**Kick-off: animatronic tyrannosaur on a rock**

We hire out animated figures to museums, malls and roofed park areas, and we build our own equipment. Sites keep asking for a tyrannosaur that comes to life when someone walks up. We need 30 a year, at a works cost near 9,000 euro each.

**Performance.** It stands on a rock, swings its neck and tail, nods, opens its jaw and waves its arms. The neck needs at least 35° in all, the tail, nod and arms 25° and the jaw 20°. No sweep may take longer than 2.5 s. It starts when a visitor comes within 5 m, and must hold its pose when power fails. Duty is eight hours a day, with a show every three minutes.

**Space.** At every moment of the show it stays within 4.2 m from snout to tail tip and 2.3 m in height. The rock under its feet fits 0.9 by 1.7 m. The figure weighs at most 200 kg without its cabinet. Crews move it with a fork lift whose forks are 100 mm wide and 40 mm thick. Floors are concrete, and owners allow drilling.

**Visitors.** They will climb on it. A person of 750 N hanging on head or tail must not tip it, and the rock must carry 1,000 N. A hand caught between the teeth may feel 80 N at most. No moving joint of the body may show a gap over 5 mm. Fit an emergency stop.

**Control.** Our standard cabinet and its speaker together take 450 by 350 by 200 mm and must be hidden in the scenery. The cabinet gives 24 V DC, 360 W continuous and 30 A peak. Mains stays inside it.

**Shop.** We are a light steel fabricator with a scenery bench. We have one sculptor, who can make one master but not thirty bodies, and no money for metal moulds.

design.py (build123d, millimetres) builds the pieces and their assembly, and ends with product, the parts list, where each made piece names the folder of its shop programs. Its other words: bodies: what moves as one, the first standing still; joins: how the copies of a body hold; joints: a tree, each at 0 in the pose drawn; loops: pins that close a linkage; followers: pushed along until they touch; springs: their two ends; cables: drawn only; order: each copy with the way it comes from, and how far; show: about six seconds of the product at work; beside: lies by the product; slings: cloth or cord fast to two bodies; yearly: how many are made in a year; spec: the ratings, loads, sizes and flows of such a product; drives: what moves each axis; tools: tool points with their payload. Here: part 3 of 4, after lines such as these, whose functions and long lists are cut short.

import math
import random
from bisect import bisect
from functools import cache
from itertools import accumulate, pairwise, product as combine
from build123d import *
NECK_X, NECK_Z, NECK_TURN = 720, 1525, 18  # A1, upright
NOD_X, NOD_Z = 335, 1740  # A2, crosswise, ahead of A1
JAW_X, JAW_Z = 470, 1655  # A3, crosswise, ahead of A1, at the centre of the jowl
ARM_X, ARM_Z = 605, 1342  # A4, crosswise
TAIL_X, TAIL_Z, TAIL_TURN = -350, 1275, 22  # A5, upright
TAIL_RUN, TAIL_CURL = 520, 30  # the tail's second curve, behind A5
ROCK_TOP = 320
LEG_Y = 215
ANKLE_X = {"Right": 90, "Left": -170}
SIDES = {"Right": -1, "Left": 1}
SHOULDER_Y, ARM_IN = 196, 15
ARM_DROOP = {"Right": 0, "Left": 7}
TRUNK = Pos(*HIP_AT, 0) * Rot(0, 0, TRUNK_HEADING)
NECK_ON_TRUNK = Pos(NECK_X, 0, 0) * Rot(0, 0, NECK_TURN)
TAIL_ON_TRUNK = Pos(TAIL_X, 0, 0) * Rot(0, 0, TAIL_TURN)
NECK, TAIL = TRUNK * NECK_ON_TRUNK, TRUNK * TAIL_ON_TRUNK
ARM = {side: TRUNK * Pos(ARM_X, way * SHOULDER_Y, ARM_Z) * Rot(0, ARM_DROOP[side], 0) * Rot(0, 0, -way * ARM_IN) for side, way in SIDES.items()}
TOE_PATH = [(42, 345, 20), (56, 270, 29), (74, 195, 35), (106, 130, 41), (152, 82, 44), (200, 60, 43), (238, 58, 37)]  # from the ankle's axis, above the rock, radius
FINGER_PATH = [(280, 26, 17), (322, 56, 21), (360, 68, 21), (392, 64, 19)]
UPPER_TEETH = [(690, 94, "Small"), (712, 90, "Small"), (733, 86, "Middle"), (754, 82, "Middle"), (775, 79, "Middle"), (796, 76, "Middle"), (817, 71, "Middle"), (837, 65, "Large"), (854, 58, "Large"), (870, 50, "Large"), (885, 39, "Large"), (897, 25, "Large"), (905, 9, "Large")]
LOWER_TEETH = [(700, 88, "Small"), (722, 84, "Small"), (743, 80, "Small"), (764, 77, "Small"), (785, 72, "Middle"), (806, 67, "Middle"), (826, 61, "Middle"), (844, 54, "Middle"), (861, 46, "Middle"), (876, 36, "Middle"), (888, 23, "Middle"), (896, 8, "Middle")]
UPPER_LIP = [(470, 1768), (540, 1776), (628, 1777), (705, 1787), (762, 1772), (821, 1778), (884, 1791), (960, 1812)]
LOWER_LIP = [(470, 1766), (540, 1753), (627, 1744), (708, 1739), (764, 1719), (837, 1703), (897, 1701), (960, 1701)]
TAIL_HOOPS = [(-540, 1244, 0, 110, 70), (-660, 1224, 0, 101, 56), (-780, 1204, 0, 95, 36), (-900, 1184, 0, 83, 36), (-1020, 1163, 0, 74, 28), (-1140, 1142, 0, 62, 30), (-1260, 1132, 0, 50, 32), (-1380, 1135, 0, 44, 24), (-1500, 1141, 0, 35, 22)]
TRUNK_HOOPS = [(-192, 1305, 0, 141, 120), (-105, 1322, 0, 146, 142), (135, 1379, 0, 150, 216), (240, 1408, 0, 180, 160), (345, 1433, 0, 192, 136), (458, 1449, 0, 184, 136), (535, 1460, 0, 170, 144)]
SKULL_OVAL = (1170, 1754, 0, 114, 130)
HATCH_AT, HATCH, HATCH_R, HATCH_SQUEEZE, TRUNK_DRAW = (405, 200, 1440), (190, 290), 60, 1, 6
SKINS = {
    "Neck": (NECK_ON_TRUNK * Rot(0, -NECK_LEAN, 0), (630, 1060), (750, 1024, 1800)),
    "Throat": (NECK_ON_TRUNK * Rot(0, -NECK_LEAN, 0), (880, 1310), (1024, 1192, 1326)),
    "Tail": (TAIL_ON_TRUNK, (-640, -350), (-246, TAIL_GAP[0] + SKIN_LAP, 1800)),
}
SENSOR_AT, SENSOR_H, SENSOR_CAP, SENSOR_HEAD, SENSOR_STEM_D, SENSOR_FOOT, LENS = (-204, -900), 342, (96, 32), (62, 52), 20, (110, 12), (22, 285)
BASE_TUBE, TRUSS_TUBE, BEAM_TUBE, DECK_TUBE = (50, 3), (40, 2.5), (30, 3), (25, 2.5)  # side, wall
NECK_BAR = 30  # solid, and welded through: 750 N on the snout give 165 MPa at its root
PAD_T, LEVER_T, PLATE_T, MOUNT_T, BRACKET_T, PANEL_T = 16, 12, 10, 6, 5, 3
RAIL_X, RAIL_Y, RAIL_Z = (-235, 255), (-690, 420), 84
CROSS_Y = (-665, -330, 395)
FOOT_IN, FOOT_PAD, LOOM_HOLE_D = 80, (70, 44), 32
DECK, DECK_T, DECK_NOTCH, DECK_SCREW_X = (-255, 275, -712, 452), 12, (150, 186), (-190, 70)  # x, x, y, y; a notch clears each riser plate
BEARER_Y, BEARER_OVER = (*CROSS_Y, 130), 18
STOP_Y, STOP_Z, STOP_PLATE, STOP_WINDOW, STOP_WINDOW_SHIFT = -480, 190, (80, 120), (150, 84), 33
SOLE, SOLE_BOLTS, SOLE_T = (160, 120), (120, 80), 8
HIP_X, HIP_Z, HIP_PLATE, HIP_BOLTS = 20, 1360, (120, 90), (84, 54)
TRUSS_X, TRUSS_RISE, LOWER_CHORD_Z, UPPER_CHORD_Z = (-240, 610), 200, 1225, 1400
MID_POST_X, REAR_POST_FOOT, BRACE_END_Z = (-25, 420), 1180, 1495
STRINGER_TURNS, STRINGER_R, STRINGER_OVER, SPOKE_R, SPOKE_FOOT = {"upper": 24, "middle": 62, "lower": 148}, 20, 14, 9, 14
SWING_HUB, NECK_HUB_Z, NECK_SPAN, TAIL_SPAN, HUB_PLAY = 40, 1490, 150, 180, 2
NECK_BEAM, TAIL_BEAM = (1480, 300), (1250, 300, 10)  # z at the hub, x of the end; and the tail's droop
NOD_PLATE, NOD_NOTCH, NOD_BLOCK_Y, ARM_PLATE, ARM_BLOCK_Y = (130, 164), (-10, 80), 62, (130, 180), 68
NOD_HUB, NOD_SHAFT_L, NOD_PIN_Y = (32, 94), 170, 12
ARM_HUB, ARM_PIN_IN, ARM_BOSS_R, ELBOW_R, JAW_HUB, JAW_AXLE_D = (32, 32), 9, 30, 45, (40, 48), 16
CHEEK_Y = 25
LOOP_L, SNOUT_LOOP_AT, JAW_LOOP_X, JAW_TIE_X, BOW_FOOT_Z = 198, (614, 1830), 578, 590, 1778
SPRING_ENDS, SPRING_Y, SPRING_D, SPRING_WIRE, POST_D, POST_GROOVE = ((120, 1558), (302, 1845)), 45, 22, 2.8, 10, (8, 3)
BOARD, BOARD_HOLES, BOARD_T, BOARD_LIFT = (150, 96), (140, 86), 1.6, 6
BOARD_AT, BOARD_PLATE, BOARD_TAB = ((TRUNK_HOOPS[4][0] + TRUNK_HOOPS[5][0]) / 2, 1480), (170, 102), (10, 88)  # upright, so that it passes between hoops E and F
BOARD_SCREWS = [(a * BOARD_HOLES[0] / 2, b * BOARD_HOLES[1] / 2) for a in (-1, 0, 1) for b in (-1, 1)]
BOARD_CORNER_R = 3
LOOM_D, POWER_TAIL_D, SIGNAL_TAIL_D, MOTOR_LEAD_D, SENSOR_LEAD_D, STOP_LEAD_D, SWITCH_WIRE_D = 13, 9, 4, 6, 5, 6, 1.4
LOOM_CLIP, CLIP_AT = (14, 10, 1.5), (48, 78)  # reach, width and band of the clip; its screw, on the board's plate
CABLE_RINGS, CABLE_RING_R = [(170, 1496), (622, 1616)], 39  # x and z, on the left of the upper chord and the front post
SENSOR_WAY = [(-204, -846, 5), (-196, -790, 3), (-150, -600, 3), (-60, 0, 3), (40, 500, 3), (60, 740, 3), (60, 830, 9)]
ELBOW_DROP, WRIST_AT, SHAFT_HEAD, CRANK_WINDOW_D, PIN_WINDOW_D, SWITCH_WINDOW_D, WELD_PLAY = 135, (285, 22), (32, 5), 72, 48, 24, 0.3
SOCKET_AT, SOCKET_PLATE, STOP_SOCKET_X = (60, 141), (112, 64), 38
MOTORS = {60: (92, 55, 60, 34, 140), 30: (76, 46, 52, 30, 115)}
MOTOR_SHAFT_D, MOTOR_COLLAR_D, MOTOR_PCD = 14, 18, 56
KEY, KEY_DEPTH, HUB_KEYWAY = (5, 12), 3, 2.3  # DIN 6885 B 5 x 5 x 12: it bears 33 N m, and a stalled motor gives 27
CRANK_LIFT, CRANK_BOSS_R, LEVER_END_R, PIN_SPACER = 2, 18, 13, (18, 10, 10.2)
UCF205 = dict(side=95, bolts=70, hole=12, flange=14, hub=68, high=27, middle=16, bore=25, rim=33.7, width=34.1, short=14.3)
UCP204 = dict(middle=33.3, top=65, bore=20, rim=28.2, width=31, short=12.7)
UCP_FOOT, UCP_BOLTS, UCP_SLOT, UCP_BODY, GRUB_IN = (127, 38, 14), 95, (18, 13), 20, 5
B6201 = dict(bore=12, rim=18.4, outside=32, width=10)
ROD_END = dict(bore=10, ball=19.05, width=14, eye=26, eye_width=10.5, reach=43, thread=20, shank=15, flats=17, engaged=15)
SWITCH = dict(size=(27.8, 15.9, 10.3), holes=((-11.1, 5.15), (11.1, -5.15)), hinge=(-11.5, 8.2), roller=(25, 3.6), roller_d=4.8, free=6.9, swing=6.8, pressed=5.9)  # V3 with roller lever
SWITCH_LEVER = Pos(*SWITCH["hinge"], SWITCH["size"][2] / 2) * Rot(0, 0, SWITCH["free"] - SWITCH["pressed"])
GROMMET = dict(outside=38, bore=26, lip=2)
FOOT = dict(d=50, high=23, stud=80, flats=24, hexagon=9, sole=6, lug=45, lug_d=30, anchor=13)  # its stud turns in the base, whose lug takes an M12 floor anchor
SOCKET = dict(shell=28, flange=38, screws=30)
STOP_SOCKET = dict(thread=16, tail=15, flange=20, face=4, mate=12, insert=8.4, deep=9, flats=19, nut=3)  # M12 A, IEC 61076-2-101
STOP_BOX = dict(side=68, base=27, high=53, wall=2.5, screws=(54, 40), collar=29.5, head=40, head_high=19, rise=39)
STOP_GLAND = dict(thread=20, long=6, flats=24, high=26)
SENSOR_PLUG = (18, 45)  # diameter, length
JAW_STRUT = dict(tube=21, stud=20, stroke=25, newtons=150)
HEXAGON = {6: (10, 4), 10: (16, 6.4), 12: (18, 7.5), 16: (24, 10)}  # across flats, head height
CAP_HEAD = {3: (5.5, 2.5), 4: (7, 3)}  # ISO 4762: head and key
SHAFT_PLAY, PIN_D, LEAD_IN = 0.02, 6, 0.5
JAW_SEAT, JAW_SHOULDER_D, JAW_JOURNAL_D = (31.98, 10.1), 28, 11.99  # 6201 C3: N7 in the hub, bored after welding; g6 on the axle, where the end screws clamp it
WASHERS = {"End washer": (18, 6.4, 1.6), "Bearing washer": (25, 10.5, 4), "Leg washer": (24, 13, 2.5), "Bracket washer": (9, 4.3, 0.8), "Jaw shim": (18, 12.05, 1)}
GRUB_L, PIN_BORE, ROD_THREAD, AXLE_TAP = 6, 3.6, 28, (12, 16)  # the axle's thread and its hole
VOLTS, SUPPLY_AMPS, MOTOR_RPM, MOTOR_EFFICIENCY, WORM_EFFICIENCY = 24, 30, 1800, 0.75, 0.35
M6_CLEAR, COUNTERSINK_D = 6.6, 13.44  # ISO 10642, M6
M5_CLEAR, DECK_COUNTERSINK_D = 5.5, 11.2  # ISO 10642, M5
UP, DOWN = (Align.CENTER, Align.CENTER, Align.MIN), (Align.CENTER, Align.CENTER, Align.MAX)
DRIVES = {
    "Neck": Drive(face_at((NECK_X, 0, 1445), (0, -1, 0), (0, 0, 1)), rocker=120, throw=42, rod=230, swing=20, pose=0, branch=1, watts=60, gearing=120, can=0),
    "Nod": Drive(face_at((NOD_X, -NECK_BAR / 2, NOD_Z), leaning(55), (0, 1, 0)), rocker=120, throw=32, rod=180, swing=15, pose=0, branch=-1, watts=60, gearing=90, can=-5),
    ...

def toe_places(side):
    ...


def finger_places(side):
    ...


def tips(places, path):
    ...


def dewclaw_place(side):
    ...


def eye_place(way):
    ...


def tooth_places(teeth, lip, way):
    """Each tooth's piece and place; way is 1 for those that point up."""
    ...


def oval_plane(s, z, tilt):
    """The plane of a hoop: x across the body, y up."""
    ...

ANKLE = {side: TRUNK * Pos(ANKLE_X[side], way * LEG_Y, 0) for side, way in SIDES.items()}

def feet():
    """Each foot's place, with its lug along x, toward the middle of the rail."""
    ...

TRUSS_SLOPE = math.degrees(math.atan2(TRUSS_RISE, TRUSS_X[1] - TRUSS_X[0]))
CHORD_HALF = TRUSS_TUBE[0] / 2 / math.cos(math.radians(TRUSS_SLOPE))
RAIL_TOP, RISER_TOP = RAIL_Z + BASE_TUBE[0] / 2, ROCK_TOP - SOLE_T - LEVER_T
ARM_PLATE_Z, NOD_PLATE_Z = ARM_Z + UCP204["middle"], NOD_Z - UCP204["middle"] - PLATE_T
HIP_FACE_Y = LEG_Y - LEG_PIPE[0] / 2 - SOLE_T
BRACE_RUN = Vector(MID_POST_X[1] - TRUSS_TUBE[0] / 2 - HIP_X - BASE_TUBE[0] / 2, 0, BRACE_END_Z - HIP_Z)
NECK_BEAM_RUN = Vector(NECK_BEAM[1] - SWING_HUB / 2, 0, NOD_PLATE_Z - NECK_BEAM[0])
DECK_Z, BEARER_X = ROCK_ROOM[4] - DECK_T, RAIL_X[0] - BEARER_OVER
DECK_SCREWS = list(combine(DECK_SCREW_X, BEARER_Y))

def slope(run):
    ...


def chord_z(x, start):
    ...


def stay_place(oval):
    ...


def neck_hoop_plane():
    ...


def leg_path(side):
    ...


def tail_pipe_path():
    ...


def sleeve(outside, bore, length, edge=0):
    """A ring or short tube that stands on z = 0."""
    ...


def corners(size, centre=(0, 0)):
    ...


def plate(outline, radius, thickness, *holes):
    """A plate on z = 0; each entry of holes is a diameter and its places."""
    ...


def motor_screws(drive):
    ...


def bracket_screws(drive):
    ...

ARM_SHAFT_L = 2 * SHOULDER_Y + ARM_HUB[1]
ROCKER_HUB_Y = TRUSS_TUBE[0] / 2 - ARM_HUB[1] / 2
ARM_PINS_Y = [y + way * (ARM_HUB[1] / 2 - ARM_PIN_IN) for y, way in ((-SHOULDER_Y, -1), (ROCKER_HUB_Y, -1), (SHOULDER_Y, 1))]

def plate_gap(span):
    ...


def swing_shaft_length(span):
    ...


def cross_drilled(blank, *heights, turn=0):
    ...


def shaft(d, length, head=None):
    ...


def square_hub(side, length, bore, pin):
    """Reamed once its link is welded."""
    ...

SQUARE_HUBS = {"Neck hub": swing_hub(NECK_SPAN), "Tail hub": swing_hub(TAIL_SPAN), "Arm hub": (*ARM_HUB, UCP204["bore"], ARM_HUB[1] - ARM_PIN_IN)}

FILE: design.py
def make_neck_shaft():
    return cross_drilled(shaft(UCF205["bore"], swing_shaft_length(NECK_SPAN), SHAFT_HEAD), swing_shaft_length(NECK_SPAN) / 2)


def make_tail_shaft():
    return cross_drilled(shaft(UCF205["bore"], swing_shaft_length(TAIL_SPAN), SHAFT_HEAD), swing_shaft_length(TAIL_SPAN) / 2)


def make_nod_shaft():
    return cross_drilled(shaft(UCP204["bore"], NOD_SHAFT_L), NOD_SHAFT_L / 2 + NOD_PIN_Y)


def make_nod_hub():
    return cross_drilled(sleeve(NOD_HUB[0], UCP204["bore"], NOD_HUB[1], LEAD_IN), NOD_HUB[1] / 2 + NOD_PIN_Y)


def make_arm_shaft():
    """400 N on one hand give 130 MPa of shear at its pin, and 150 MPa in the arm's tube."""
    *level, left = (ARM_SHAFT_L / 2 + y for y in ARM_PINS_Y)
    return cross_drilled(cross_drilled(shaft(UCP204["bore"], ARM_SHAFT_L), *level), left, turn=ARM_DROOP["Left"])


def make_arm_hub():
    return square_hub(*SQUARE_HUBS["Arm hub"])


def make_jaw_hub():
    """Bored for two 6201 bearings."""
    with BuildPart() as part:
        add(sleeve(JAW_HUB[0], JAW_SHOULDER_D, JAW_HUB[1]))
        with Locations((0, 0, 0), (0, 0, JAW_HUB[1])):
            Cylinder(JAW_SEAT[0] / 2, 2 * JAW_SEAT[1], mode=Mode.SUBTRACT)
        rims = part.edges().filter_by(GeomType.CIRCLE).group_by(Axis.Z)
        chamfer(rims[0] + rims[-1], LEAD_IN)
    return part.part


def make_jaw_axle():
    with BuildPart() as part:
        Cylinder(JAW_JOURNAL_D / 2, 2 * CHEEK_Y, align=UP)
        chamfer(part.edges().filter_by(GeomType.CIRCLE), LEAD_IN)
        with Locations((0, 0, CHEEK_Y)):
            Cylinder(JAW_AXLE_D / 2, JAW_HUB[1] - 2 * B6201["width"])
        with Locations((0, 0, 0), (0, 0, 2 * CHEEK_Y)):
            Cylinder(3, 2 * AXLE_TAP[0], mode=Mode.SUBTRACT)
            Cylinder(2.5, 2 * AXLE_TAP[1], mode=Mode.SUBTRACT)
    return part.part


def spring_post(reach):
    """The spring's eye lies in its groove."""
    with BuildPart() as part:
        Cylinder(POST_D / 2, reach + POST_D / 2, align=UP)
        chamfer(part.edges().sort_by(Axis.Z)[-1], LEAD_IN)
        with Locations((0, 0, reach)):
            Cylinder(POST_D, POST_GROOVE[1], mode=Mode.SUBTRACT)
            Cylinder(POST_GROOVE[0] / 2, POST_GROOVE[1])
    return part.part


def make_neck_spring_post():
    return spring_post(SPRING_Y - NECK_BAR / 2)


def make_skull_spring_post():
    return spring_post(SPRING_Y - CHEEK_Y - MOUNT_T)


def make_pin_spacer():
    return sleeve(PIN_SPACER[0], PIN_SPACER[2], PIN_SPACER[1])


def link_rod_length(drive):
    return drive.rod - 2 * (ROD_END["reach"] - ROD_END["engaged"])


def link_rod(drive):
    """Threaded M10 at both ends."""
    with BuildPart() as part:
        Cylinder(ROD_END["bore"] / 2, link_rod_length(drive), align=UP)
        chamfer(part.edges().filter_by(GeomType.CIRCLE), LEAD_IN)
    return part.part


def make_neck_link_rod():
    return link_rod(DRIVES["Neck"])


def make_nod_link_rod():
    return link_rod(DRIVES["Nod"])


def make_arm_link_rod():
    return link_rod(DRIVES["Arm"])


def make_tail_link_rod():
    return link_rod(DRIVES["Tail"])


def make_junction_board():
    """Shares out the loom: a fuse and a suppressor for each motor, a lamp for each home switch."""
    return plate(corners(BOARD), BOARD_CORNER_R, BOARD_T, (3.2, BOARD_SCREWS))


# ---------------------------------------------------------------- bought parts
def gearmotor(watts):
    """Its mounting face is z = 0."""
    box_d, depth, can_d, offset, reach = MOTORS[watts]
    with BuildPart() as part:
        Cylinder(box_d / 2, depth, align=DOWN)
        fillet(part.edges().sort_by(Axis.Z)[0], 8)
        Cylinder(MOTOR_COLLAR_D / 2 + 3, 4, align=UP)
        with Locations(Pos(0, -offset, -can_d / 2 - 2) * Rot(0, 90, 0)):
            Cylinder(can_d / 4, box_d * 0.9)
            with Locations((0, 0, box_d * 0.4)):
                Cylinder(can_d / 2, reach - box_d * 0.4, align=UP)
        fillet(part.edges().sort_by(Axis.X)[-1], 6)
        Cylinder(MOTOR_COLLAR_D / 2 + 0.03, 60, mode=Mode.SUBTRACT)
        with PolarLocations(MOTOR_PCD / 2, 3, 90):
            Cylinder(3, 14, align=DOWN, mode=Mode.SUBTRACT)
    return part.part


def gearmotor_shaft():
    seat = MOUNT_T + CRANK_LIFT
    with BuildPart() as part:
        with Locations((0, 0, seat)):
            Cylinder(MOTOR_COLLAR_D / 2, seat + 29.9, align=DOWN)
            Cylinder((MOTOR_SHAFT_D - SHAFT_PLAY) / 2, LEVER_T - 0.5, align=UP)
        with Locations((0, 0, seat + LEVER_T)):
            Cylinder(3, 18, align=DOWN, mode=Mode.SUBTRACT)
        add(key_place() * make_key(), mode=Mode.SUBTRACT)
    return part.part


def key_place():
    return Pos(KEY_DEPTH - MOTOR_SHAFT_D / 2, 0, MOUNT_T + CRANK_LIFT + LEVER_T / 2 - 0.5) * Rot(0, -90, 0)


def make_key():
    with BuildPart() as part:
        with BuildSketch():
            Rectangle(KEY[1], KEY[0])
        extrude(amount=KEY[0])
    return part.part


def make_flange_bearing():
    """UCF205: housing and outer ring, its back on z = 0."""
    with BuildPart() as part:
        add(plate(corners((UCF205["side"],) * 2), (UCF205["side"] - UCF205["bolts"]) / 2, UCF205["flange"], (UCF205["hole"], corners((UCF205["bolts"],) * 2))))
        with Locations((0, 0, UCF205["flange"])):
            Cone(UCF205["hub"] / 2, UCF205["hub"] / 2 - 3, UCF205["high"] - UCF205["flange"], align=UP)
        with Locations((0, 0, 0), (0, 0, UCF205["high"] + 4)):
            Cylinder(25, 13, mode=Mode.SUBTRACT)
        Hole(UCF205["rim"] / 2 + 0.05)
    return part.part


def pillow_block(size):
    """Housing and outer ring about z, the foot toward -y."""
    long, wide, thick = UCP_FOOT
    hub = size["top"] - size["middle"]
    with BuildPart() as part:
        with BuildSketch():
            Circle(hub)
            Rectangle(2 * hub, size["middle"], align=(Align.CENTER, Align.MAX))
        extrude(amount=UCP_BODY / 2, both=True)
        with BuildSketch(Plane.XZ.offset(size["middle"])):
            RectangleRounded(long, wide, 11)
            with GridLocations(UCP_BOLTS, 0, 2, 1):
                SlotOverall(*UCP_SLOT, mode=Mode.SUBTRACT)
        extrude(amount=-thick)
        split(bisect_by=Plane.XZ.offset(size["middle"]), keep=Keep.BOTTOM)
        Hole(size["rim"] / 2 + 0.05)
    return part.part


def grub_places(size):
    return [Pos(0, 0, size["width"] - size["short"] - GRUB_IN) * Rot(0, 0, turn) * Pos(size["bore"] / 2, 0, 0) * Rot(0, 90, 0) for turn in (30, 150)]


def insert_ring(size):
    """The inner ring of a bearing unit, about the bearing's middle, tapped for two grub screws."""
    with BuildPart() as part:
        add(Pos(0, 0, -size["short"]) * sleeve(size["rim"], size["bore"], size["width"], LEAD_IN))
        with Locations(*grub_places(size)):
            Cylinder(3, size["rim"] - size["bore"] + 1, mode=Mode.SUBTRACT)
    return part.part


def make_rod_end():
    """The ball's bore is z, the shank points along x."""
    with BuildPart() as part:
        Cylinder(ROD_END["eye"] / 2, ROD_END["eye_width"])
        with BuildSketch(Plane.YZ.offset(ROD_END["reach"])):
            Circle(ROD_END["shank"] / 2)
        extrude(amount=ROD_END["eye"] / 2 - 2 - ROD_END["reach"])
        with BuildSketch(Plane.YZ.offset(ROD_END["reach"])):
            RegularPolygon(ROD_END["flats"] / 2, 6, major_radius=False)
        extrude(amount=-6.5)
        with BuildSketch(Plane.YZ.offset(ROD_END["reach"])):
            Circle(ROD_END["bore"] / 2)
        extrude(amount=-ROD_END["thread"], mode=Mode.SUBTRACT)
        Sphere(ROD_END["ball"] / 2 + 0.03, mode=Mode.SUBTRACT)
    return part.part


def make_rod_end_ball():
    with BuildPart() as part:
        Sphere(ROD_END["ball"] / 2)
        Cylinder(ROD_END["ball"], ROD_END["width"], mode=Mode.INTERSECT)
        Hole(ROD_END["bore"] / 2)
    return part.part


def make_jaw_strut():
    # Drawn extended and as one piece, since it gives only when something is caught
    length = link_rod_length(DRIVES["Jaw"])
    with BuildPart() as part:
        add(link_rod(DRIVES["Jaw"]))
        with Locations((0, 0, JAW_STRUT["stud"])):
            Cylinder(JAW_STRUT["tube"] / 2, length - 2 * JAW_STRUT["stud"] - JAW_STRUT["stroke"], align=UP)
        fillet(part.edges().filter_by(GeomType.CIRCLE).group_by(SortBy.RADIUS)[-1], 2)
    return part.part


def make_home_switch():
    long, high, thick = SWITCH["size"]
    with BuildPart() as part:
        add(plate(corners((long, high)), 1, thick, (3.1, SWITCH["holes"])))
        with Locations(*((*SWITCH["hinge"], z) for z in (1.2, thick - 1.2))):
            Box(3, 2, 2.4)
        with Locations(SWITCH_LEVER):
            Cylinder(0.8, thick - 2, mode=Mode.SUBTRACT)
        with Locations(Pos(-9, -high / 2, thick / 2) * Rot(0, 0, -90), (long / 2, 4.5, thick / 2), (long / 2, -1.5, thick / 2)):
            Box(8, 0.5, 4.8, align=(Align.MIN, Align.CENTER, Align.CENTER))
    return part.part


def make_switch_lever():
    reach, rise = SWITCH["roller"]
    with BuildPart() as part, Locations(SWITCH_LEVER):
        Cylinder(0.7, SWITCH["size"][2] - 2.2)
        with Locations((reach / 2, 0.65)):
            Box(reach, 0.5, 4.4)
        with Locations((reach, rise / 2 + 0.4)):
            Box(3, rise, 4.4)
        with Locations((reach, rise)):
            Cylinder(SWITCH["roller_d"] / 2, 3.2)
    return part.part


def spring_length():
    return math.dist(*SPRING_ENDS)


def make_head_spring():
    eye = (SPRING_D - SPRING_WIRE) / 2
    inset = eye - (SPRING_WIRE + POST_GROOVE[0]) / 2
    with BuildPart() as part:
        with BuildSketch(Plane.YZ.offset(inset + eye / 2)):
            Circle(SPRING_D / 2)
            Circle(SPRING_D / 2 - SPRING_WIRE, mode=Mode.SUBTRACT)
        extrude(amount=spring_length() - 2 * inset - eye)
        with Locations(Pos(inset, 0) * Rot(0, 0, 180), (spring_length() - inset, 0)):
            Torus(eye, SPRING_WIRE / 2)
    return part.part


def make_levelling_foot():
    with BuildPart() as part:
        with BuildSketch():
            Circle(FOOT["d"] / 2)
            SlotCenterPoint((FOOT["lug"] / 2, 0), (FOOT["lug"], 0), FOOT["lug_d"])
            with Locations((FOOT["lug"], 0)):
                Circle(FOOT["anchor"] / 2, mode=Mode.SUBTRACT)
        extrude(amount=FOOT["sole"])
        with Locations((0, 0, FOOT["sole"])):
            Cone(FOOT["d"] / 2 - 2, FOOT["flats"] / 2, FOOT["sole"], align=UP)
        Cylinder(8, FOOT["high"] + FOOT["stud"], align=UP)
        with BuildSketch(Plane.XY.offset(FOOT["high"])):
            RegularPolygon(FOOT["flats"] / 2, 6, major_radius=False)
        extrude(amount=-FOOT["hexagon"])
    return part.part


def make_main_socket():
    with BuildPart() as part:
        add(plate(corners((SOCKET["flange"],) * 2), 4, 3, (3.4, corners((SOCKET["screws"],) * 2))))
        Cylinder(SOCKET["shell"] / 2, 36)
        with Locations((0, 0, 18)):
            Cylinder(SOCKET["shell"] / 2 - 2, 20, mode=Mode.SUBTRACT)
        with Locations((0, SOCKET["shell"] / 2 - 2.5, 8)):
            Box(3, 2, 10, align=UP)
    return part.part


def make_grommet():
    """Its panel lies under z = 0."""
    with BuildPart() as part:
        Cylinder(LOOM_HOLE_D / 2, PANEL_T, align=DOWN)
        Cylinder(GROMMET["outside"] / 2, GROMMET["lip"], align=UP)
        with Locations((0, 0, -PANEL_T)):
            Cone(LOOM_HOLE_D / 2 - 1, LOOM_HOLE_D / 2 + 1, 2 * GROMMET["lip"], align=DOWN)
        Hole(GROMMET["bore"] / 2)
    return part.part


def make_stop_socket():
    with BuildPart() as part:
        Cylinder(STOP_SOCKET["thread"] / 2, STOP_SOCKET["tail"], align=DOWN)
        Cylinder(STOP_SOCKET["flange"] / 2, STOP_SOCKET["face"], align=UP)
        with BuildSketch(Plane.XY.offset(STOP_SOCKET["face"])):
            Circle(STOP_SOCKET["mate"] / 2)
            Circle(STOP_SOCKET["insert"] / 2, mode=Mode.SUBTRACT)
            with Locations((0, STOP_SOCKET["insert"] / 2)):
                Rectangle(1, 1)
        extrude(amount=-STOP_SOCKET["deep"], mode=Mode.SUBTRACT)
    return part.part


def make_stop_socket_nut():
    with BuildPart() as part:
        with BuildSketch():
            RegularPolygon(STOP_SOCKET["flats"] / 2, 6, major_radius=False)
            Circle(STOP_SOCKET["thread"] / 2, mode=Mode.SUBTRACT)
        extrude(amount=STOP_SOCKET["nut"])
    return part.part


def stop_entry():
    return Pos(STOP_BOX["side"] / 2, 0, STOP_BOX["base"] / 2 + 1) * Rot(0, 90, 0)


def stop_shell(high):
    with BuildPart() as part:
        with BuildSketch():
            RectangleRounded(STOP_BOX["side"], STOP_BOX["side"], 5)
        extrude(amount=high)
        offset(amount=-STOP_BOX["wall"], openings=part.faces().sort_by(Axis.Z)[-1])
    return part.part


def make_stop_box():
    with BuildPart() as part:
        add(stop_shell(STOP_BOX["base"]))
        with Locations(*corners(STOP_BOX["screws"])):
            Hole(2.25)
        with Locations(stop_entry()):
            Hole(STOP_GLAND["thread"] / 2, 2 * STOP_BOX["wall"])
    return part.part


def make_stop_lid():
    with BuildPart() as part:
        with Locations(Pos(0, 0, STOP_BOX["high"]) * UPSIDE_DOWN):
            add(stop_shell(STOP_BOX["high"] - STOP_BOX["base"]))
        fillet(part.edges().group_by(Axis.Z)[-1], 2)
    return part.part


def make_stop_button():
    # Drawn released, without its 5 mm of travel and its contact blocks
    with BuildPart() as part:
        with Locations((0, 0, STOP_BOX["high"] + STOP_BOX["rise"])):
            Cylinder(STOP_BOX["collar"] / 2, STOP_BOX["rise"], align=DOWN)
            Cylinder(STOP_BOX["head"] / 2, STOP_BOX["head_high"], align=DOWN)
        fillet(part.edges().sort_by(Axis.Z)[-1], STOP_BOX["head_high"] / 2)
    return part.part


def make_stop_gland():
    with BuildPart() as part:
        Cylinder(STOP_GLAND["thread"] / 2, STOP_GLAND["long"], align=DOWN)
        Cylinder(STOP_GLAND["flats"] / 2 - 1, STOP_GLAND["high"], align=UP)
        fillet(part.edges().sort_by(Axis.Z)[-1], 5)
        with BuildSketch():
            RegularPolygon(STOP_GLAND["flats"] / 2, 6, major_radius=False)
        extrude(amount=4)
        Hole(STOP_LEAD_D / 2)
    return part.part


def make_sensor_plug():
    d, length = SENSOR_PLUG
    with BuildPart() as part:
        Cylinder(d / 2, length, align=UP)
        chamfer(part.edges().sort_by(Axis.Z)[0], 4)
        with Locations((0, 0, length)):
            Hole(d / 2 - 2, 8)
    return part.part


def make_loom_clip():
    """Its screw is the z axis; the loom runs along y."""
    reach, wide, band = LOOM_CLIP
    with BuildPart() as part:
        with BuildSketch(Plane.XZ):
            with Locations((-wide / 2, 0)):
                Rectangle(reach + wide / 2, 2 * band, align=(Align.MIN, Align.MIN))
            with Locations((reach, LOOM_D / 2 + band)):
                Circle(LOOM_D / 2 + band)
                Circle(LOOM_D / 2, mode=Mode.SUBTRACT)
        extrude(amount=wide / 2, both=True)
        Hole(2.15)
    return part.part


def make_sensor_post():
    (cap_d, cap_h), (head_d, head_h), (foot_d, foot_h) = SENSOR_CAP, SENSOR_HEAD, SENSOR_FOOT
    brim = SENSOR_H - cap_h
    with BuildPart() as part:
        with BuildSketch(Plane.XZ):
            Polygon((0, 0), (foot_d / 2, 0), (foot_d / 2, foot_h), (SENSOR_STEM_D / 2, 2 * foot_h), (SENSOR_STEM_D / 2, brim - head_h - 14), (head_d / 2 - 4, brim - head_h), (head_d / 2, brim),
                    (cap_d / 2, brim), (cap_d / 2, brim + 3), (3, SENSOR_H), (0, SENSOR_H), align=None)
        revolve(axis=Axis.Z)
        with BuildSketch(Plane(lens_place())):
            Circle(LENS[0] / 2)
        extrude(amount=15, mode=Mode.SUBTRACT)
    return part.part


def lens_place():
    return Pos(0, 8 - SENSOR_HEAD[0] / 2, LENS[1]) * Rot(90, 0, 0)


def make_sensor_lens():
    with BuildPart() as part:
        Cylinder(LENS[0] / 2, 19, align=UP)
        fillet(part.edges().sort_by(Axis.Z)[-1], LENS[0] / 2 - 1)
    return part.part


def hexagon_bolt(d, length):
    with BuildPart() as part:
        with BuildSketch():
            RegularPolygon(HEXAGON[d][0] / 2, 6, major_radius=False)
        extrude(amount=HEXAGON[d][1])
        Cylinder(d / 2, length, align=DOWN)
        chamfer(part.edges().sort_by(Axis.Z)[0], 0.6)
    return part.part


def thin_nut(d):
    with BuildPart() as part:
        with BuildSketch():
            RegularPolygon(HEXAGON[d][0] / 2, 6, major_radius=False)
            Circle(d / 2, mode=Mode.SUBTRACT)
        extrude(amount=d / 2)
    return part.part


def cap_screw(d, length):
    with BuildPart() as part:
        Cylinder(CAP_HEAD[d][0] / 2, d, align=UP)
        Cylinder(d / 2, length, align=DOWN)
        with BuildSketch(Plane.XY.offset(d)):
            RegularPolygon(CAP_HEAD[d][1] / 2, 6, major_radius=False)
        extrude(amount=-d / 2, mode=Mode.SUBTRACT)
    return part.part


def countersunk_screw(d, length, head, key):
    with BuildPart() as part:
        Cone(d / 2, head / 2, (head - d) / 2, align=DOWN)
        Cylinder(d / 2, length, align=DOWN)
        with BuildSketch():
            RegularPolygon(key / 2, 6, major_radius=False)
        extrude(amount=-2.6, mode=Mode.SUBTRACT)
    return part.part


def make_motor_screw():
    return countersunk_screw(6, 16, COUNTERSINK_D, 4)

def make_deck_screw():
    return countersunk_screw(5, 20, DECK_COUNTERSINK_D, 3)


def make_grub_screw():
    with BuildPart() as part:
        Cylinder(3, GRUB_L, align=DOWN)
        chamfer(part.edges().sort_by(Axis.Z)[0], 0.6)
        with BuildSketch():
            RegularPolygon(1.5, 6, major_radius=False)
        extrude(amount=-2, mode=Mode.SUBTRACT)
    return part.part


def make_large_gearmotor():
    return gearmotor(60)


def make_small_gearmotor():
    return gearmotor(30)


def make_large_gearmotor_shaft():
    return gearmotor_shaft()


def make_small_gearmotor_shaft():
    return gearmotor_shaft()


def make_flange_bearing_ring():
    return insert_ring(UCF205)


def make_nod_bearing():
    return pillow_block(UCP204)


def make_nod_bearing_ring():
    return insert_ring(UCP204)


def make_arm_bearing():
    return pillow_block(UCP204)


def make_arm_bearing_ring():
    return insert_ring(UCP204)


def make_jaw_bearing():
    return sleeve(B6201["outside"], B6201["rim"] + 0.1, B6201["width"], 0.4)


def make_jaw_bearing_ring():
    return sleeve(B6201["rim"], B6201["bore"], B6201["width"])


def make_long_spring_pin():
    return sleeve(PIN_D, PIN_BORE, SWING_HUB, 0.4)


def make_short_spring_pin():
    return sleeve(PIN_D, PIN_BORE, ARM_HUB[0], 0.4)


def make_board_spacer():
    return sleeve(6, 3.2, BOARD_LIFT)


def make_end_washer():
    return sleeve(*WASHERS["End washer"])


def make_bearing_washer():
    return sleeve(*WASHERS["Bearing washer"])


def make_leg_washer():
    return sleeve(*WASHERS["Leg washer"])


def make_leg_bolt():
    return hexagon_bolt(12, 25)


def make_bearing_bolt():
    return hexagon_bolt(10, 30)


def make_pin_bolt():
    return hexagon_bolt(10, 35)


def make_end_screw():
    return hexagon_bolt(6, 16)


def make_rod_nut():
    return thin_nut(10)


def make_foot_nut():
    return thin_nut(16)


def make_switch_screw():
    return cap_screw(3, 14)


def make_bracket_screw():
    return cap_screw(4, 10)


def make_bracket_washer():
    return sleeve(*WASHERS["Bracket washer"])


def make_jaw_shim():
    return sleeve(*WASHERS["Jaw shim"])


def make_board_screw():
    return cap_screw(3, 10)


def make_socket_screw():
    return cap_screw(3, 6)


# ---------------------------------------------------------------- copies, joins and order
PLACES, BODIES, JOINS, ORDER, JOINTS, LOOPS, DRIVEN, FOLLOWERS, SLINGS = {}, {"frame": []}, [], [], [], [], [], [], []
WORLD, X, Y, Z = Location(), Vector(1, 0, 0), Vector(0, 1, 0), Vector(0, 0, 1)
ALONG_Y, UPRIGHT, UPSIDE_DOWN = Rot(-90, 0, 0), Rot(0, -90, 0), Rot(180, 0, 0)


def point(frame, *at):
    return list((frame * Pos(*at)).position)


def direction(frame, way):
    return [round(v, 6) for v in (frame * Pos(way)).position - frame.position]


def place(piece, body, where):
    PLACES.setdefault(piece, []).append(where)
    BODIES.setdefault(body, []).append(name := f"{piece}-{len(PLACES[piece])}")
    return name


def step(steps, copies, frame=WORLD, *moves, then=()):
    steps.append({"put": copies} | ({"path": [*(direction(frame, move) for move in moves), *then]} if moves else {}))


def group(name, first=False):
    ORDER.insert(0 if first else len(ORDER), {"group": name, "steps": (steps := [])})
    return steps


def fitter(body, frame, steps):
    """A function that puts one copy on a body, by its moves from its place outward, and joins it to others."""
    def fit(piece, where, *moves, **joins):
        name = place(piece, body, frame * where)
        step(steps, [name], frame, *moves)
        JOINS.extend([name, other, kind] for kind, others in joins.items() for other in others)
        return name
    return fit


def screw(body, seats, bolt, washer=None, travel=40, steps=ORDER, then=()):
    if washer:
        step(steps, [place(washer, body, seat) for seat in seats], seats[0], Z * 10, then=then)
    step(steps, [place(bolt, body, seat * Pos(0, 0, WASHERS[washer][2] if washer else 0)) for seat in seats], seats[0], Z * travel, then=then)


def weld_base():
    steps = group("base")
    fit = fitter("frame", WORLD, steps)
    rails = [fit("Base rail", Pos(RAIL_X[0], RAIL_Y[0], RAIL_Z) * Rot(0, 0, 90))]
    members = [("Cross member", ANKLE["Right"].position.Y), ("Loom member", ANKLE["Left"].position.Y), *(("Cross member", y) for y in CROSS_Y)]
    members = [fit(piece, Pos(RAIL_X[0] + BASE_TUBE[0] / 2, y, RAIL_Z), Z * 80, weld=rails) for piece, y in members]
    rails.append(fit("Base rail", Pos(RAIL_X[1], RAIL_Y[0], RAIL_Z) * Rot(0, 0, 90), X * 80, weld=members))
    pad_z = RAIL_TOP - BASE_TUBE[0] - PAD_T
    for k, foot in enumerate(feet()):
        fit("Foot pad", foot * Pos(0, 0, pad_z), Z * -30, weld=[rails[k // 2]])
    for ankle, under in zip(ANKLE.values(), ([rails[0], members[0]], [members[1]])):  # each riser is welded all round
        riser = fit("Riser", Pos(ankle.position + Z * RAIL_TOP) * UPRIGHT, Z * 60, weld=under)
        fit("Riser plate", ankle * Pos(0, 0, RISER_TOP), Z * 60, weld=[riser])
    fit("Socket plate", SOCKET_FACE * Pos(0, 0, -PANEL_T), Z * 100, weld=members[-1:])
    fit("Stop plate", STOP_FACE * Pos(0, 0, -MOUNT_T), Z * 100, weld=rails[1:])
    for y in BEARER_Y:
        posts = [fit("Deck post", Pos(x, y, RAIL_TOP) * UPRIGHT, Z * 60, weld=[rail]) for x, rail in zip(RAIL_X, rails)]
        fit("Deck bearer", Pos(BEARER_X, y, DECK_Z - DECK_TUBE[0] / 2), Y * 60, weld=posts)
    for foot in feet():  # each sets 10 mm up or down
        fit("Foot nut", foot * Pos(0, 0, pad_z) * UPSIDE_DOWN, Z * -30)
        fit("Levelling foot", foot, Z * -120)
    fit("Grommet", Pos(ANKLE["Left"].position + Z * RAIL_TOP), Z * 250)
    fit("Grommet", Pos(ANKLE["Left"].position + Z * (RAIL_TOP - BASE_TUBE[0])) * UPSIDE_DOWN, Z * -30)
    fit("Stop socket", SOCKET_FACE * Pos(STOP_SOCKET_X, 0), Y * 60)
    fit("Stop socket nut", SOCKET_FACE * Pos(STOP_SOCKET_X, 0, -PANEL_T) * UPSIDE_DOWN, Y * -40)
    deck = fit("Deck", Pos(0, 0, DECK_Z), Z * 100)
    screw("frame", [Pos(*at, DECK_Z + DECK_T) for at in DECK_SCREWS], "Deck screw", steps=steps)
    fit("Rock", WORLD, Z * 400, glue=[deck])
    box = fitter("frame", STOP_FACE, group("stop box", first=True))
    box("Stop box", WORLD)
    box("Stop gland", stop_entry(), X * 30)
    step(steps, ["@stop box"], STOP_FACE, Z * 120)
    screw("frame", [STOP_FACE * Pos(*at, STOP_BOX["wall"]) for at in corners(STOP_BOX["screws"])], "Bracket screw", travel=120, steps=steps)
    step(steps, [place(piece, "frame", STOP_FACE) for piece in ("Stop lid", "Stop button")], STOP_FACE, Z * 120)


def weld_trunk():
    """The truss with its cage and plates; gives the hoops."""
    steps = group("trunk frame")
    fit, half_tube = fitter("frame", TRUNK, steps), TRUSS_TUBE[0] / 2
    lower = fit("Chord", Pos(TRUSS_X[0], 0, LOWER_CHORD_Z) * Rot(0, -TRUSS_SLOPE, 0))
    posts = [fit("Middle post", Pos(x, 0, chord_z(x, LOWER_CHORD_Z) + CHORD_HALF) * UPRIGHT, Y * 60, weld=[lower]) for x in MID_POST_X]
    upper = fit("Chord", Pos(TRUSS_X[0], 0, UPPER_CHORD_Z) * Rot(0, -TRUSS_SLOPE, 0), Y * 60, weld=posts)
    rear = fit("Rear post", Pos(TRUSS_X[0] - half_tube, 0, REAR_POST_FOOT) * UPRIGHT, X * -60, weld=[lower, upper])
    front = fit("Front post", Pos(TRUSS_X[1] + half_tube, 0, ARM_PLATE_Z + PLATE_T) * UPRIGHT, X * 60, weld=[lower, upper])
    hip = fit("Hip beam", Pos(HIP_X, LEVER_T - HIP_FACE_Y, HIP_Z) * Rot(0, 0, 90), Y * 250, weld=posts[:1])
    brace = fit("Truss brace", Pos(HIP_X + BASE_TUBE[0] / 2, 0, HIP_Z) * Rot(0, -slope(BRACE_RUN), 0), Y * 250, weld=[hip, posts[1]])
    fit("Board plate", BOARD_FACE * Pos(0, 0, -PANEL_T), Y * 200, weld=[posts[1], upper])
    along = X.rotate(Axis.Y, -TRUSS_SLOPE)
    hoops = [fit(f"Trunk hoop {letter}", oval_plane(*oval[:3]).location, Z * 14, along * (800 if oval[0] > HIP_X else -300), weld=[upper]) for letter, oval in sorted(zip("ABCDEFG", TRUNK_HOOPS), key=lambda h: abs(h[1][0]))]
    for letter, oval in zip("ABCDEFG", TRUNK_HOOPS):
        fit(f"Trunk stay {letter}", stay_place(oval), Z * 250, weld=[upper, f"Trunk hoop {letter}-1"])
    fit("Neck motor plate", DRIVES["Neck"].frame * Pos(0, 0, -MOUNT_T), X * 300, weld=[posts[1], front])
    fit("Tail motor plate", DRIVES["Tail"].frame * Pos(0, 0, -MOUNT_T), X * -300, weld=[lower, rear])
    fit("Arm motor plate", DRIVES["Arm"].frame * Pos(0, 0, -MOUNT_T), Vector(0, 20, 20), along * 500, weld=[lower])
    for (x, z), post in zip(CABLE_RINGS, (upper, front)):
        fit("Cable ring", Pos(x, half_tube, z) * Plane.YZ.location, Y * 300, weld=[post])
    fit("Arm plate", Pos(ARM_X, 0, ARM_PLATE_Z), X * 200, weld=[front])
    for x, z, span, post, way in ((NECK_X, NECK_HUB_Z, NECK_SPAN, front, 1), (TAIL_X, TAIL_Z, TAIL_SPAN, rear, -1)):
        for level in (-plate_gap(span) / 2 - PLATE_T, plate_gap(span) / 2):
            fit("Bearing plate", Pos(x, 0, z + level) * Rot(0, 0, 90 - 90 * way), X * (150 * way), weld=[post])
    for side, way in SIDES.items():
        fit("Hip flange", hip_face(way) * Pos(0, 0, -LEVER_T), Y * (60 * way), weld=[hip])
        for level, turn in STRINGER_TURNS.items():
            fit(f"{side} {level} stringer", WORLD, Z.rotate(Axis.X, -way * turn) * 150, weld=hoops)
    step(ORDER, ["@trunk frame"])
    return hoops


def hip_face(way):
    return Pos(HIP_X, way * HIP_FACE_Y, HIP_Z) * Rot(-90 * way, 0, 0)


def stand_legs():
    for side, way in SIDES.items():
        fit = fitter("frame", TRUNK, group(f"{side} leg"))
        pipe = fit(f"{side} leg pipe", Pos(0, way * LEG_Y, 0))
        fit("Sole plate", Pos(ANKLE_X[side], way * LEG_Y, ROCK_TOP - SOLE_T), Z * -40, weld=[pipe])
        fit("Leg flange", hip_face(way), Y * (-40 * way), weld=[pipe])
        if side == "Left":
            mouth = Pos(leg_path(side)[-1] @ 1 + Y * LEG_Y)
            fit("Leg cap", mouth, Z * 40, weld=[pipe])
            fit("Grommet", mouth * Pos(0, 0, PANEL_T), Z * 40)
        step(ORDER, [f"@{side} leg"], TRUNK, Y * (200 * way))
        screw("frame", [TRUNK * hip_face(way) * Pos(*at, SOLE_T) for at in corners(HIP_BOLTS)], "Leg bolt", "Leg washer")
    weld_base()
    step(ORDER, ["@base"], WORLD, Z * -150)
    screw("frame", [ankle * Pos(*at, ROCK_TOP) for ankle in ANKLE.values() for at in corners(SOLE_BOLTS)], "Leg bolt", "Leg washer")


def bearing_unit(piece, size, fixed, moving, where, seats, *moves):
    """Bolts on a bearing unit, whose inner ring lies at where."""
    housing = where * Pos(0, 0, -size["middle"]) if size is UCF205 else where
    step(ORDER, [place(piece, fixed, housing), place(piece + " ring", moving, where)], where, *moves)
    screw(fixed, [where * seat for seat in seats], "Bearing bolt", "Bearing washer", 30)


def lock_shaft(size, body, rings):
    for ring in rings:
        for seat in grub_places(size):
            screw(body, [ring * seat * Pos(0, 0, GRUB_L - SHAFT_PLAY / 2)], "Grub screw", travel=12)


def hang_swing(link, centre, span, frame, way):
    """Sets a welded link between two flange units on an upright shaft."""
    body, rings = link.lower(), [TRUNK * centre * turn * Pos(0, 0, span / 2) * Rot(0, 0, -90 * way) for turn in (UPSIDE_DOWN, WORLD)]
    for ring in rings:
        bearing_unit("Flange bearing", UCF205, "frame", body, ring, [Pos(*at, UCF205["flange"] - UCF205["middle"]) for at in corners((UCF205["bolts"],) * 2)], Y * 140)
    step(ORDER, [f"@{body} frame"], frame, X * (250 * way))
    fit = fitter(body, frame * Pos(0, 0, centre.position.Z), ORDER)
    axle = fit(f"{link} shaft", Pos(0, 0, -swing_shaft_length(span) / 2), Z * 400)
    fit("Long spring pin", ALONG_Y * Pos(0, 0, -SWING_HUB / 2), Y * 200, press=[axle, f"{link} hub-1"])
    lock_shaft(UCF205, body, rings)


def pillow_blocks(piece, size, fixed, moving, centre, spread):
    rings = [centre * Rot(0, 0, 90 + 90 * way) * Rot(90, 0, 0) * Pos(0, 0, spread) for way in (1, -1)]
    for ring, way in zip(rings, (1, -1)):
        bearing_unit(piece, size, fixed, moving, ring, [Pos(x * UCP_BOLTS / 2, UCP_FOOT[2] - size["middle"], 0) * ALONG_Y for x in (-1, 1)], X * (-200 * way))
    return rings


def fit_drive(name, frame, fixed, moving, axis_name, *moves, crank_way=(), rod_way=(), order=ORDER):
    """Motor, home switch, crank and rod; the moves bring the motor in."""
    drive, face = DRIVES[name], frame * DRIVES[name].frame
    crank_way, rod_way = ([direction(frame, move) for move in way] for way in (crank_way, rod_way))
    turning, rod, lever = f"{axis_name} crank", f"{axis_name} rod", f"{axis_name} switch"
    motor, output, size = face * drive.motor * Pos(0, 0, -MOUNT_T), face * drive.crank * Pos(0, 0, -MOUNT_T), "Large" if drive.watts == 60 else "Small"
    unit = [place(f"{size} gearmotor", fixed, motor), place(f"{size} gearmotor shaft", turning, output)]
    steps = group(f"{axis_name} motor", first=True)
    step(steps, unit)
    fitter(turning, output, steps)("Key", key_place(), X * -60)
    step(order, [f"@{axis_name} motor"], frame, Plane(drive.frame).z_dir * -21, *moves)
    screw(fixed, [face * seat for seat in motor_screws(drive)], "Motor screw", travel=20, steps=order, then=crank_way)
    step(order, [place(f"{name} crank", turning, face * drive.crank * Pos(0, 0, CRANK_LIFT))], face, Z * 25, then=crank_way)
    screw(turning, [face * drive.crank * Pos(0, 0, CRANK_LIFT + LEVER_T)], "End screw", "End washer", 22, order)
    steps, switch = group(lever, first=True), [place("Home switch", fixed, face * drive.switch), place("Switch lever", lever, face * drive.switch)]
    fitter(fixed, face, steps)("Switch bracket", drive.bracket)
    step(steps, switch, face, Z * 25)
    screw(fixed, [face * drive.switch * Pos(*at, SWITCH["size"][2]) for at in SWITCH["holes"]], "Switch screw", travel=20, steps=steps)
    step(order, ["@" + lever], face, Z * 20)
    screw(fixed, [face * seat * Pos(0, 0, BRACKET_T) for seat in bracket_screws(drive)], "Bracket screw", "Bracket washer", 25, order)
    step(order, [place("Pin spacer", body, face * Pos(pin + Z * (CRANK_LIFT + LEVER_T))) for pin, body in zip(drive.pins, (turning, moving))], face, Z * 20)
    steps, level = group(rod, first=True), CRANK_LIFT + LEVER_T + PIN_SPACER[1] + ROD_END["width"] / 2
    eyes = [face * Plane(a + Z * level, b - a, Z).location for a, b in (drive.pins, drive.pins[::-1])]
    fitter(rod, eyes[0], steps)("Jaw strut" if name == "Jaw" else f"{name} link rod", Pos(ROD_END["reach"] - ROD_END["engaged"], 0, 0) * Rot(0, 90, 0))
    for eye, body in zip(eyes, (turning, moving)):
        fitter(rod, eye, steps)("Rod nut", Pos(ROD_END["reach"], 0, 0) * Rot(0, 90, 0), X * -50)
        step(steps, [place("Rod end", rod, eye), place("Rod end ball", body, eye)], eye, X * -50)
    step(order, ["@" + rod], face, Z * 5, then=rod_way)
    for eye, body in zip(eyes, (turning, moving)):
        screw(body, [eye * Pos(0, 0, ROD_END["width"] / 2)], "Pin bolt", steps=order)
    axis = direction(face, Z)
    JOINTS.extend([
        {"name": axis_name, "type": "hinge", "on": fixed, "moves": moving, "at": point(face, 0, 0, 0), "axis": axis, "range": [-drive.swing - drive.pose, drive.swing - drive.pose]},
        {"name": turning, "type": "hinge", "on": fixed, "moves": turning, "at": list(motor.position), "axis": axis},
        {"name": rod, "type": "hinge", "on": turning, "moves": rod, "at": list(eyes[0].position), "axis": axis},
        {"name": lever, "type": "hinge", "on": fixed, "moves": lever, "at": point(face * drive.switch * SWITCH_LEVER, 0, 0, 0), "axis": axis, "range": [SWITCH["pressed"] - SWITCH["swing"], SWITCH["pressed"]]}])
    LOOPS.append({"between": [rod, moving], "at": list(eyes[1].position), "axis": axis})
    FOLLOWERS.append({"joint": lever, "between": [switch[1], f"{name} crank-1"], "toward": 1})
    # Torque and speed at mid-swing, where the crank's leverage is least; the peak is the motor's current limit.
    torque = drive.watts / (MOTOR_RPM * math.pi / 30) * drive.gearing * WORM_EFFICIENCY * drive.rocker / drive.throw
    DRIVEN.append({"joint": axis_name, "by": unit, "rated": int(torque), "peak": int(2 * torque), "speed": round(6 * MOTOR_RPM / drive.gearing * drive.throw / drive.rocker)})


def build_tail():
    fit = fitter("tail", TRUNK, group("tail frame"))
    hub = fit("Tail hub", TAIL_ON_TRUNK * Pos(0, 0, TAIL_Z + HUB_PLAY - plate_gap(TAIL_SPAN) / 2))
    fit("Tail rocker", DRIVES["Tail"].frame * DRIVES["Tail"].lever * Pos(0, 0, CRANK_LIFT), Z * 40, weld=[hub])
    beam = fit("Tail beam", TAIL_ON_TRUNK * Pos(-SWING_HUB / 2, 0, TAIL_BEAM[0]) * Rot(0, 0, 180) * Rot(0, TAIL_BEAM[2], 0), X * -100, weld=[hub])
    pipe = fit("Tail pipe", WORLD, Z * 100, weld=[beam])
    line, hoops = Wire(tail_pipe_path()), []
    for letter, oval in zip("ABCDEFGHI", TAIL_HOOPS):
        plane = oval_plane(*oval[:3])
        passes = [p for k in range(17) if plane.to_local_coords(p := line @ (k / 16)).Z < -60]
        moves = [b - a for a, b in pairwise([line.closest_points(plane.origin)[0], *passes, line @ 1 + (line % 1) * 100])]
        hoops.append(fit(f"Tail hoop {letter}", plane.location, Z * 9, *moves, weld=[pipe]))
    for letter, oval, hoop in zip("ACEG", TAIL_HOOPS[::2], hoops[::2]):
        fit(f"Tail stay {letter}", stay_place(oval), Z * 200, weld=[pipe, hoop])
    fit("Tip pipe", WORLD, (line % 1) * 120, weld=[pipe])
    hang_swing("Tail", Pos(TAIL_X, 0, TAIL_Z), TAIL_SPAN, TAIL, -1)
    return hoops


def build_neck():
    fit = fitter("neck", NECK, group("neck frame"))
    hub = fit("Neck hub", Pos(0, 0, NECK_HUB_Z + HUB_PLAY - plate_gap(NECK_SPAN) / 2))
    fit("Neck rocker", NECK_ON_TRUNK.inverse() * DRIVES["Neck"].frame * DRIVES["Neck"].lever * Pos(0, 0, CRANK_LIFT), Z * -40, weld=[hub])
    beam = fit("Neck beam", Pos(SWING_HUB / 2, 0, NECK_BEAM[0]) * Rot(0, -slope(NECK_BEAM_RUN), 0), X * 100, weld=[hub])
    fit("Nod plate", Pos(NOD_X, 0, NOD_PLATE_Z), Z * 40, weld=[beam])
    fit("Nod motor plate", DRIVES["Nod"].frame * Pos(0, 0, -MOUNT_T), Y * -150, weld=[beam])
    fit("Neck spring post", Pos(SPRING_ENDS[0][0], NECK_BAR / 2, SPRING_ENDS[0][1]) * ALONG_Y, Y * 100, weld=[beam])
    hoop = fit("Neck hoop", NECK_ON_TRUNK.inverse() * neck_hoop_plane().location, X * 350, weld=[beam])
    hang_swing("Neck", Pos(NECK_X, 0, NECK_HUB_Z), NECK_SPAN, NECK, 1)
    return [hoop]


def build_head():
    nod, jaw, drive = Pos(NOD_X, 0, NOD_Z) * ALONG_Y, Pos(JAW_X, 0, JAW_Z) * ALONG_Y, DRIVES["Jaw"]
    fit = fitter("head", NECK, group("skull"))
    hub = fit("Nod hub", nod * Pos(0, 0, -NOD_HUB[1] / 2))
    fit("Nod rocker", DRIVES["Nod"].frame * DRIVES["Nod"].lever * Pos(0, 0, CRANK_LIFT), Y * -80, weld=[hub])
    cheeks = [fit("Skull motor plate", drive.frame * Pos(0, 0, -MOUNT_T), Y * 60, weld=[hub]), fit("Skull side plate", drive.frame * Pos(0, 0, 2 * CHEEK_Y), Y * -60, weld=[hub])]
    fit("Skull spring post", Pos(SPRING_ENDS[1][0], CHEEK_Y + MOUNT_T, SPRING_ENDS[1][1]) * ALONG_Y, Y * 60, weld=cheeks[:1])
    fit("Skull bow", NECK_ON_TRUNK.inverse() * oval_plane(*SKULL_OVAL[:3]).location, Z * 200, weld=cheeks)
    fit("Mouth loop", Pos(SNOUT_LOOP_AT[0], 0, SNOUT_LOOP_AT[1]), X * 100, weld=cheeks)
    steps = group("jaw frame")
    fit = fitter("jaw", NECK, steps)
    hub = fit("Jaw hub", jaw * Pos(0, 0, -JAW_HUB[1] / 2))
    stem = fit("Jaw stem", Pos(JAW_X + JAW_HUB[0] / 2, 0, JAW_Z) * Rot(0, 90, 0), X * 40, weld=[hub])
    fit("Jaw rocker", drive.frame * drive.lever * Pos(0, 0, CRANK_LIFT), Y * 40, weld=[hub])
    tie = fit("Jaw tie", Pos(JAW_TIE_X, -CHEEK_Y - MOUNT_T, JAW_Z) * ALONG_Y, X * 40, weld=[stem])
    fit("Mouth loop", Pos(JAW_LOOP_X, 0, JAW_Z), X * 60, weld=[tie])
    axle = fitter("head", NECK * jaw, steps)("Jaw axle", Pos(0, 0, -CHEEK_Y), Z * 80)
    ends = [NECK * jaw * turn for turn in (WORLD, UPSIDE_DOWN)]
    for end in ends:
        seat = end * Pos(0, 0, JAW_HUB[1] / 2 - B6201["width"])
        outer, inner = place("Jaw bearing", "jaw", seat), place("Jaw bearing ring", "head", seat)
        JOINS.append([outer, hub, "press"])
        step(steps, [outer, inner], end, Z * 40)
        fitter("head", end, steps)("Jaw shim", Pos(0, 0, JAW_HUB[1] / 2), Z * 20)
    steps = group("head")
    step(steps, ["@skull"])
    step(steps, ["@jaw frame"], NECK, X * 40, Z * -200)
    for end in ends:
        screw("head", [end * Pos(0, 0, CHEEK_Y + MOUNT_T)], "End screw", "End washer", steps=steps)
    fit_drive("Jaw", NECK, "head", "jaw", "jaw", Y * 200, rod_way=[X * 90, Z * 300], order=steps)
    rings = pillow_blocks("Nod bearing", UCP204, "neck", "head", NECK * Pos(NOD_X, 0, NOD_Z), NOD_BLOCK_Y)
    step(ORDER, ["@head"], NECK, Z * 200)
    fit = fitter("head", NECK * nod, ORDER)
    axle = fit("Nod shaft", Pos(0, 0, -NOD_SHAFT_L / 2), Z * 200)
    fit("Short spring pin", Pos(0, 0, NOD_PIN_Y) * Rot(90, 0, 0) * Pos(0, 0, -ARM_HUB[0] / 2), Y * -200, press=[axle, "Nod hub-1"])
    lock_shaft(UCP204, "head", rings)


def build_arm_shaft():
    centre, drive = Pos(ARM_X, 0, ARM_Z), DRIVES["Arm"]
    rings = pillow_blocks("Arm bearing", UCP204, "frame", "arms", TRUNK * centre * UPSIDE_DOWN, ARM_BLOCK_Y)
    fit = fitter("arms", TRUNK, group("arm rocker"))
    hub = fit("Arm hub", centre * Pos(0, ROCKER_HUB_Y, 0) * arm_hub_place(-1))
    fit("Arm rocker", drive.frame * drive.lever * Pos(0, 0, CRANK_LIFT), Y * 40, weld=[hub])
    step(ORDER, ["@arm rocker"], TRUNK, X * 250)
    fit = fitter("arms", TRUNK * centre, ORDER)
    axle = fit("Arm shaft", ALONG_Y * Rot(0, 0, 90) * Pos(0, 0, -ARM_SHAFT_L / 2), Y * 450)
    fit("Short spring pin", Pos(-ARM_HUB[0] / 2, ARM_PINS_Y[1], 0) * Rot(0, 90, 0), X * 200, press=[axle, hub])
    lock_shaft(UCP204, "arms", rings)


def arm_hub_place(way):
    return Rot(-90 * way, 0, 0) * Rot(0, 0, 90) * Pos(0, 0, -ARM_HUB[1] / 2)


def fit_board():
    """Through the hatch."""
    seats = [TRUNK * BOARD_FACE * Pos(*at) for at in BOARD_SCREWS]
    step(ORDER, [place("Board spacer", "frame", seat) for seat in seats], TRUNK, Y * 300)
    fitter("frame", TRUNK, ORDER)("Junction board", BOARD_FACE * Pos(0, 0, BOARD_LIFT), Y * 300)
    screw("frame", [seat * Pos(0, 0, BOARD_LIFT + BOARD_T) for seat in seats], "Board screw", travel=300)


def fit_loom():
    """The finished loom is drawn in by a cord, its two plugs first and one behind the other: through the socket's hole, up the standing left leg and in at the hip."""
    fitter("frame", WORLD, ORDER)("Main socket", SOCKET_FACE, Y * 200)
    screw("frame", [SOCKET_FACE * Pos(*at, 3) for at in corners((SOCKET["screws"],) * 2)], "Socket screw", travel=200)
    fitter("frame", TRUNK, ORDER)("Loom clip", CLIP_FACE, Y * 300)
    screw("frame", [TRUNK * CLIP_FACE * Pos(0, 0, 2 * LOOM_CLIP[2])], "Bracket screw", "Bracket washer", 15, then=[direction(TRUNK, Y * 300)])


def fit_arm(side, way):
    foam = fitter("arms", ARM[side], ORDER)
    inner = foam(f"{side} arm inner", WORLD, (Y * (100 * way)).rotate(Axis.Z, way * ARM_IN))
    steps = group(f"{side} arm frame")
    hub = fitter("arms", TRUNK * Pos(ARM_X, way * SHOULDER_Y, ARM_Z), steps)("Arm hub", Rot(0, ARM_DROOP[side], 0) * arm_hub_place(way))
    tube = fitter("arms", ARM[side], steps)("Arm tube", WORLD, Z * -40, weld=[hub], glue=[inner])
    step(ORDER, [f"@{side} arm frame"], TRUNK, Y * (150 * way))
    fitter("arms", TRUNK * Pos(ARM_X, ARM_PINS_Y[1 + way], ARM_Z) * Rot(0, ARM_DROOP[side], 0), ORDER)("Short spring pin", Pos(-ARM_HUB[0] / 2, 0, 0) * Rot(0, 90, 0), X * 200, press=["Arm shaft-1", hub])
    outer = foam(f"{side} arm outer", WORLD, Y * (100 * way), glue=[inner, tube])
    for tip, finger in zip(tips(finger_places(side), FINGER_PATH), (inner, outer)[::way]):
        fitter("arms", ARM[side] * tip, ORDER)("Finger claw", WORLD, Z * 30, glue=[finger])


def fit_halves(piece, body, frame, cage):
    fit = fitter(body, frame, ORDER)
    left = fit(f"{piece} left", frame.inverse() * TRUNK if piece in ("Neck", "Tail") else WORLD, Y * 400, glue=cage)
    return [left, fit(f"{piece} right", frame.inverse() * TRUNK if piece in ("Neck", "Tail") else WORLD, Y * -400, glue=[*cage, left])]


def set_teeth(piece, body, teeth, lip, way):
    steps = group(piece)
    lining = fitter(body, NECK, steps)(piece, WORLD)
    seats = [place(tooth, body, NECK * where) for tooth, where in tooth_places(teeth, lip, way)]
    step(steps, seats, NECK, Z * (60 * way))
    JOINS.extend([tooth, lining, "glue"] for tooth in seats)
    return lining


def flesh_head():
    halves = fit_halves("Head", "head", NECK, ["Skull bow-1", "Mouth loop-1"])
    for way, side in zip((1, -1), halves):
        fitter("head", NECK * eye_place(way), ORDER)("Eye", WORLD, Z * 60, glue=[side])
    palate = set_teeth("Palate", "head", UPPER_TEETH, UPPER_LIP, -1)
    step(ORDER, ["@Palate"], NECK, Z * -20, Y * 350)
    JOINS.extend([palate, side, "glue"] for side in halves)
    lining = fitter("head", NECK, ORDER)("Mouth lining", WORLD, Z * -10, Y * 350, glue=[palate])
    SLINGS.append([lining, "head", "jaw"])
    fit = fitter("jaw", NECK, ORDER)
    left = fit("Jaw left", WORLD, Y * 250, glue=["Mouth loop-2"])
    tongue = set_teeth("Tongue", "jaw", LOWER_TEETH, LOWER_LIP, 1)
    step(ORDER, ["@Tongue"], NECK, Y * -350)
    JOINS.extend([[tongue, left, "glue"], [lining, tongue, "glue"]])
    fit("Jaw right", WORLD, Y * -250, glue=["Mouth loop-2", left, tongue])


def fit_skin(part, body, rims):
    """rims: the two bodies that it bridges, each with the foam that it is glued to."""
    fit, halves = fitter(body, TRUNK * SKINS[part][0], ORDER), []
    for side, way in (("left", 1), ("right", -1)):
        halves.append(fit(f"{part} skin {side}", WORLD, Y * (300 * way), glue=[*(f"{foam} {side}-1" for foam in rims.values()), *halves]))
        SLINGS.append([halves[-1], *rims])


def flesh_leg(side, trunk):
    fit = fitter("frame", TRUNK, ORDER)
    back = fit(f"{side} leg back", WORLD, Vector(-500, 60 * SIDES[side], 0), glue=[f"{side} leg pipe-1", trunk])
    front = fit(f"{side} leg front", WORLD, Vector(150, 25 * SIDES[side], 30), Y * (400 * SIDES[side]), glue=[f"{side} leg pipe-1", trunk, back])
    for tip in tips(toe_places(side), TOE_PATH):
        fitter("frame", TRUNK * tip, ORDER)("Toe claw", WORLD, Z * 25, X * -150, glue=[front])
    fitter("frame", TRUNK * dewclaw_place(side), ORDER)("Dewclaw", WORLD, Z * 60, glue=[front])


SOCKET_FACE = Pos(SOCKET_AT[0], CROSS_Y[-1] + 10, SOCKET_AT[1]) * ALONG_Y
STOP_FACE = Plane((RAIL_X[1] + 14, STOP_Y, STOP_Z), Y, X).location
BOARD_FACE = Plane((BOARD_AT[0], TRUSS_TUBE[0] / 2 + PANEL_T, BOARD_AT[1]), -Z, Y).location
CLIP_FACE = BOARD_FACE * Pos(CLIP_AT)


def build():
    trunk_hoops = weld_trunk()
    build_arm_shaft()
    fit_drive("Arm", TRUNK, "frame", "arms", "arms", Vector(-120, 0, 20), Vector(-120, 0, -50), Vector(-115, 0, -16), Y * 300)
    tail_hoops = build_tail()
    fit_drive("Tail", TRUNK, "frame", "tail", "tail swing", Vector(115, 0, 0), Y * 300)
    neck_hoops = build_neck()
    fit_drive("Neck", TRUNK, "frame", "neck", "neck swing", Vector(-200, 24, -60), Vector(-130, 0, -70), X * -105, Y * -300, crank_way=[Vector(15, -200, 0)])
    build_head()
    fit_drive("Nod", NECK, "neck", "head", "head nod", Vector(-35, -6, 0), Vector(-65, -30, 25), Y * -300, crank_way=[X * -90, Y * 200], rod_way=[Y * 40, Vector(60, 0, 60), Y * 200])
    (x0, z0), (x1, z1) = SPRING_ENDS
    fitter("neck", NECK, ORDER)("Head spring", Plane((x0, SPRING_Y, z0), (x1 - x0, 0, z1 - z0), Y).location, Y * 12, Vector(x1 - x0, 0, z1 - z0))
    trunk = fit_halves("Trunk", "frame", TRUNK, trunk_hoops)
    stand_legs()
    fit_board()
    fit_loom()
    for (side, way), flank_copy in zip(SIDES.items(), trunk[::-1]):
        flesh_leg(side, flank_copy)
    fit_halves("Tail", "tail", TAIL * Rot(0, 0, TAIL_CURL / 2), tail_hoops)
    flesh_head()
    fit_halves("Neck", "neck", NECK, neck_hoops)
    fit_skin("Tail", "tail", {"frame": "Trunk", "tail": "Tail"})
    fit_skin("Neck", "neck", {"frame": "Trunk", "head": "Head"})
    fit_skin("Throat", "head", {"head": "Head", "jaw": "Jaw"})
    for side, way in SIDES.items():
        fit_arm(side, way)
    fitter("frame", TRUNK, ORDER)("Trunk hatch", WORLD, (Y * 200).rotate(Axis.Z, TRUNK_DRAW), glue=trunk[:1])
    fitter("frame", WORLD, ORDER)("Sensor plug", Pos(SENSOR_WAY[-1]) * ALONG_Y, Y * 300)
    fitter("frame", WORLD, ORDER)("Rear rock", WORLD, Y * 600)
    step(ORDER, [place("Sensor post", "frame", Pos(SENSOR_AT)), place("Sensor lens", "frame", Pos(SENSOR_AT) * lens_place())], WORLD, Y * -300)


def cable(d, finish, way):
    """way: the body and place of each point."""
    at = [Vector(p) for _, p in way]
    runs = [(b - a) / (b - a).length ** 2 for a, b in pairwise(at)]
    return {"d": d, "finish": finish, "through": [[body, list(p), list((come + go).normalized())] for (body, _), p, come, go in zip(way, at, runs[:1] + runs, runs + runs[-1:])]}


def through(body, frame, points):
    return [(body, point(frame, *at)) for at in points]
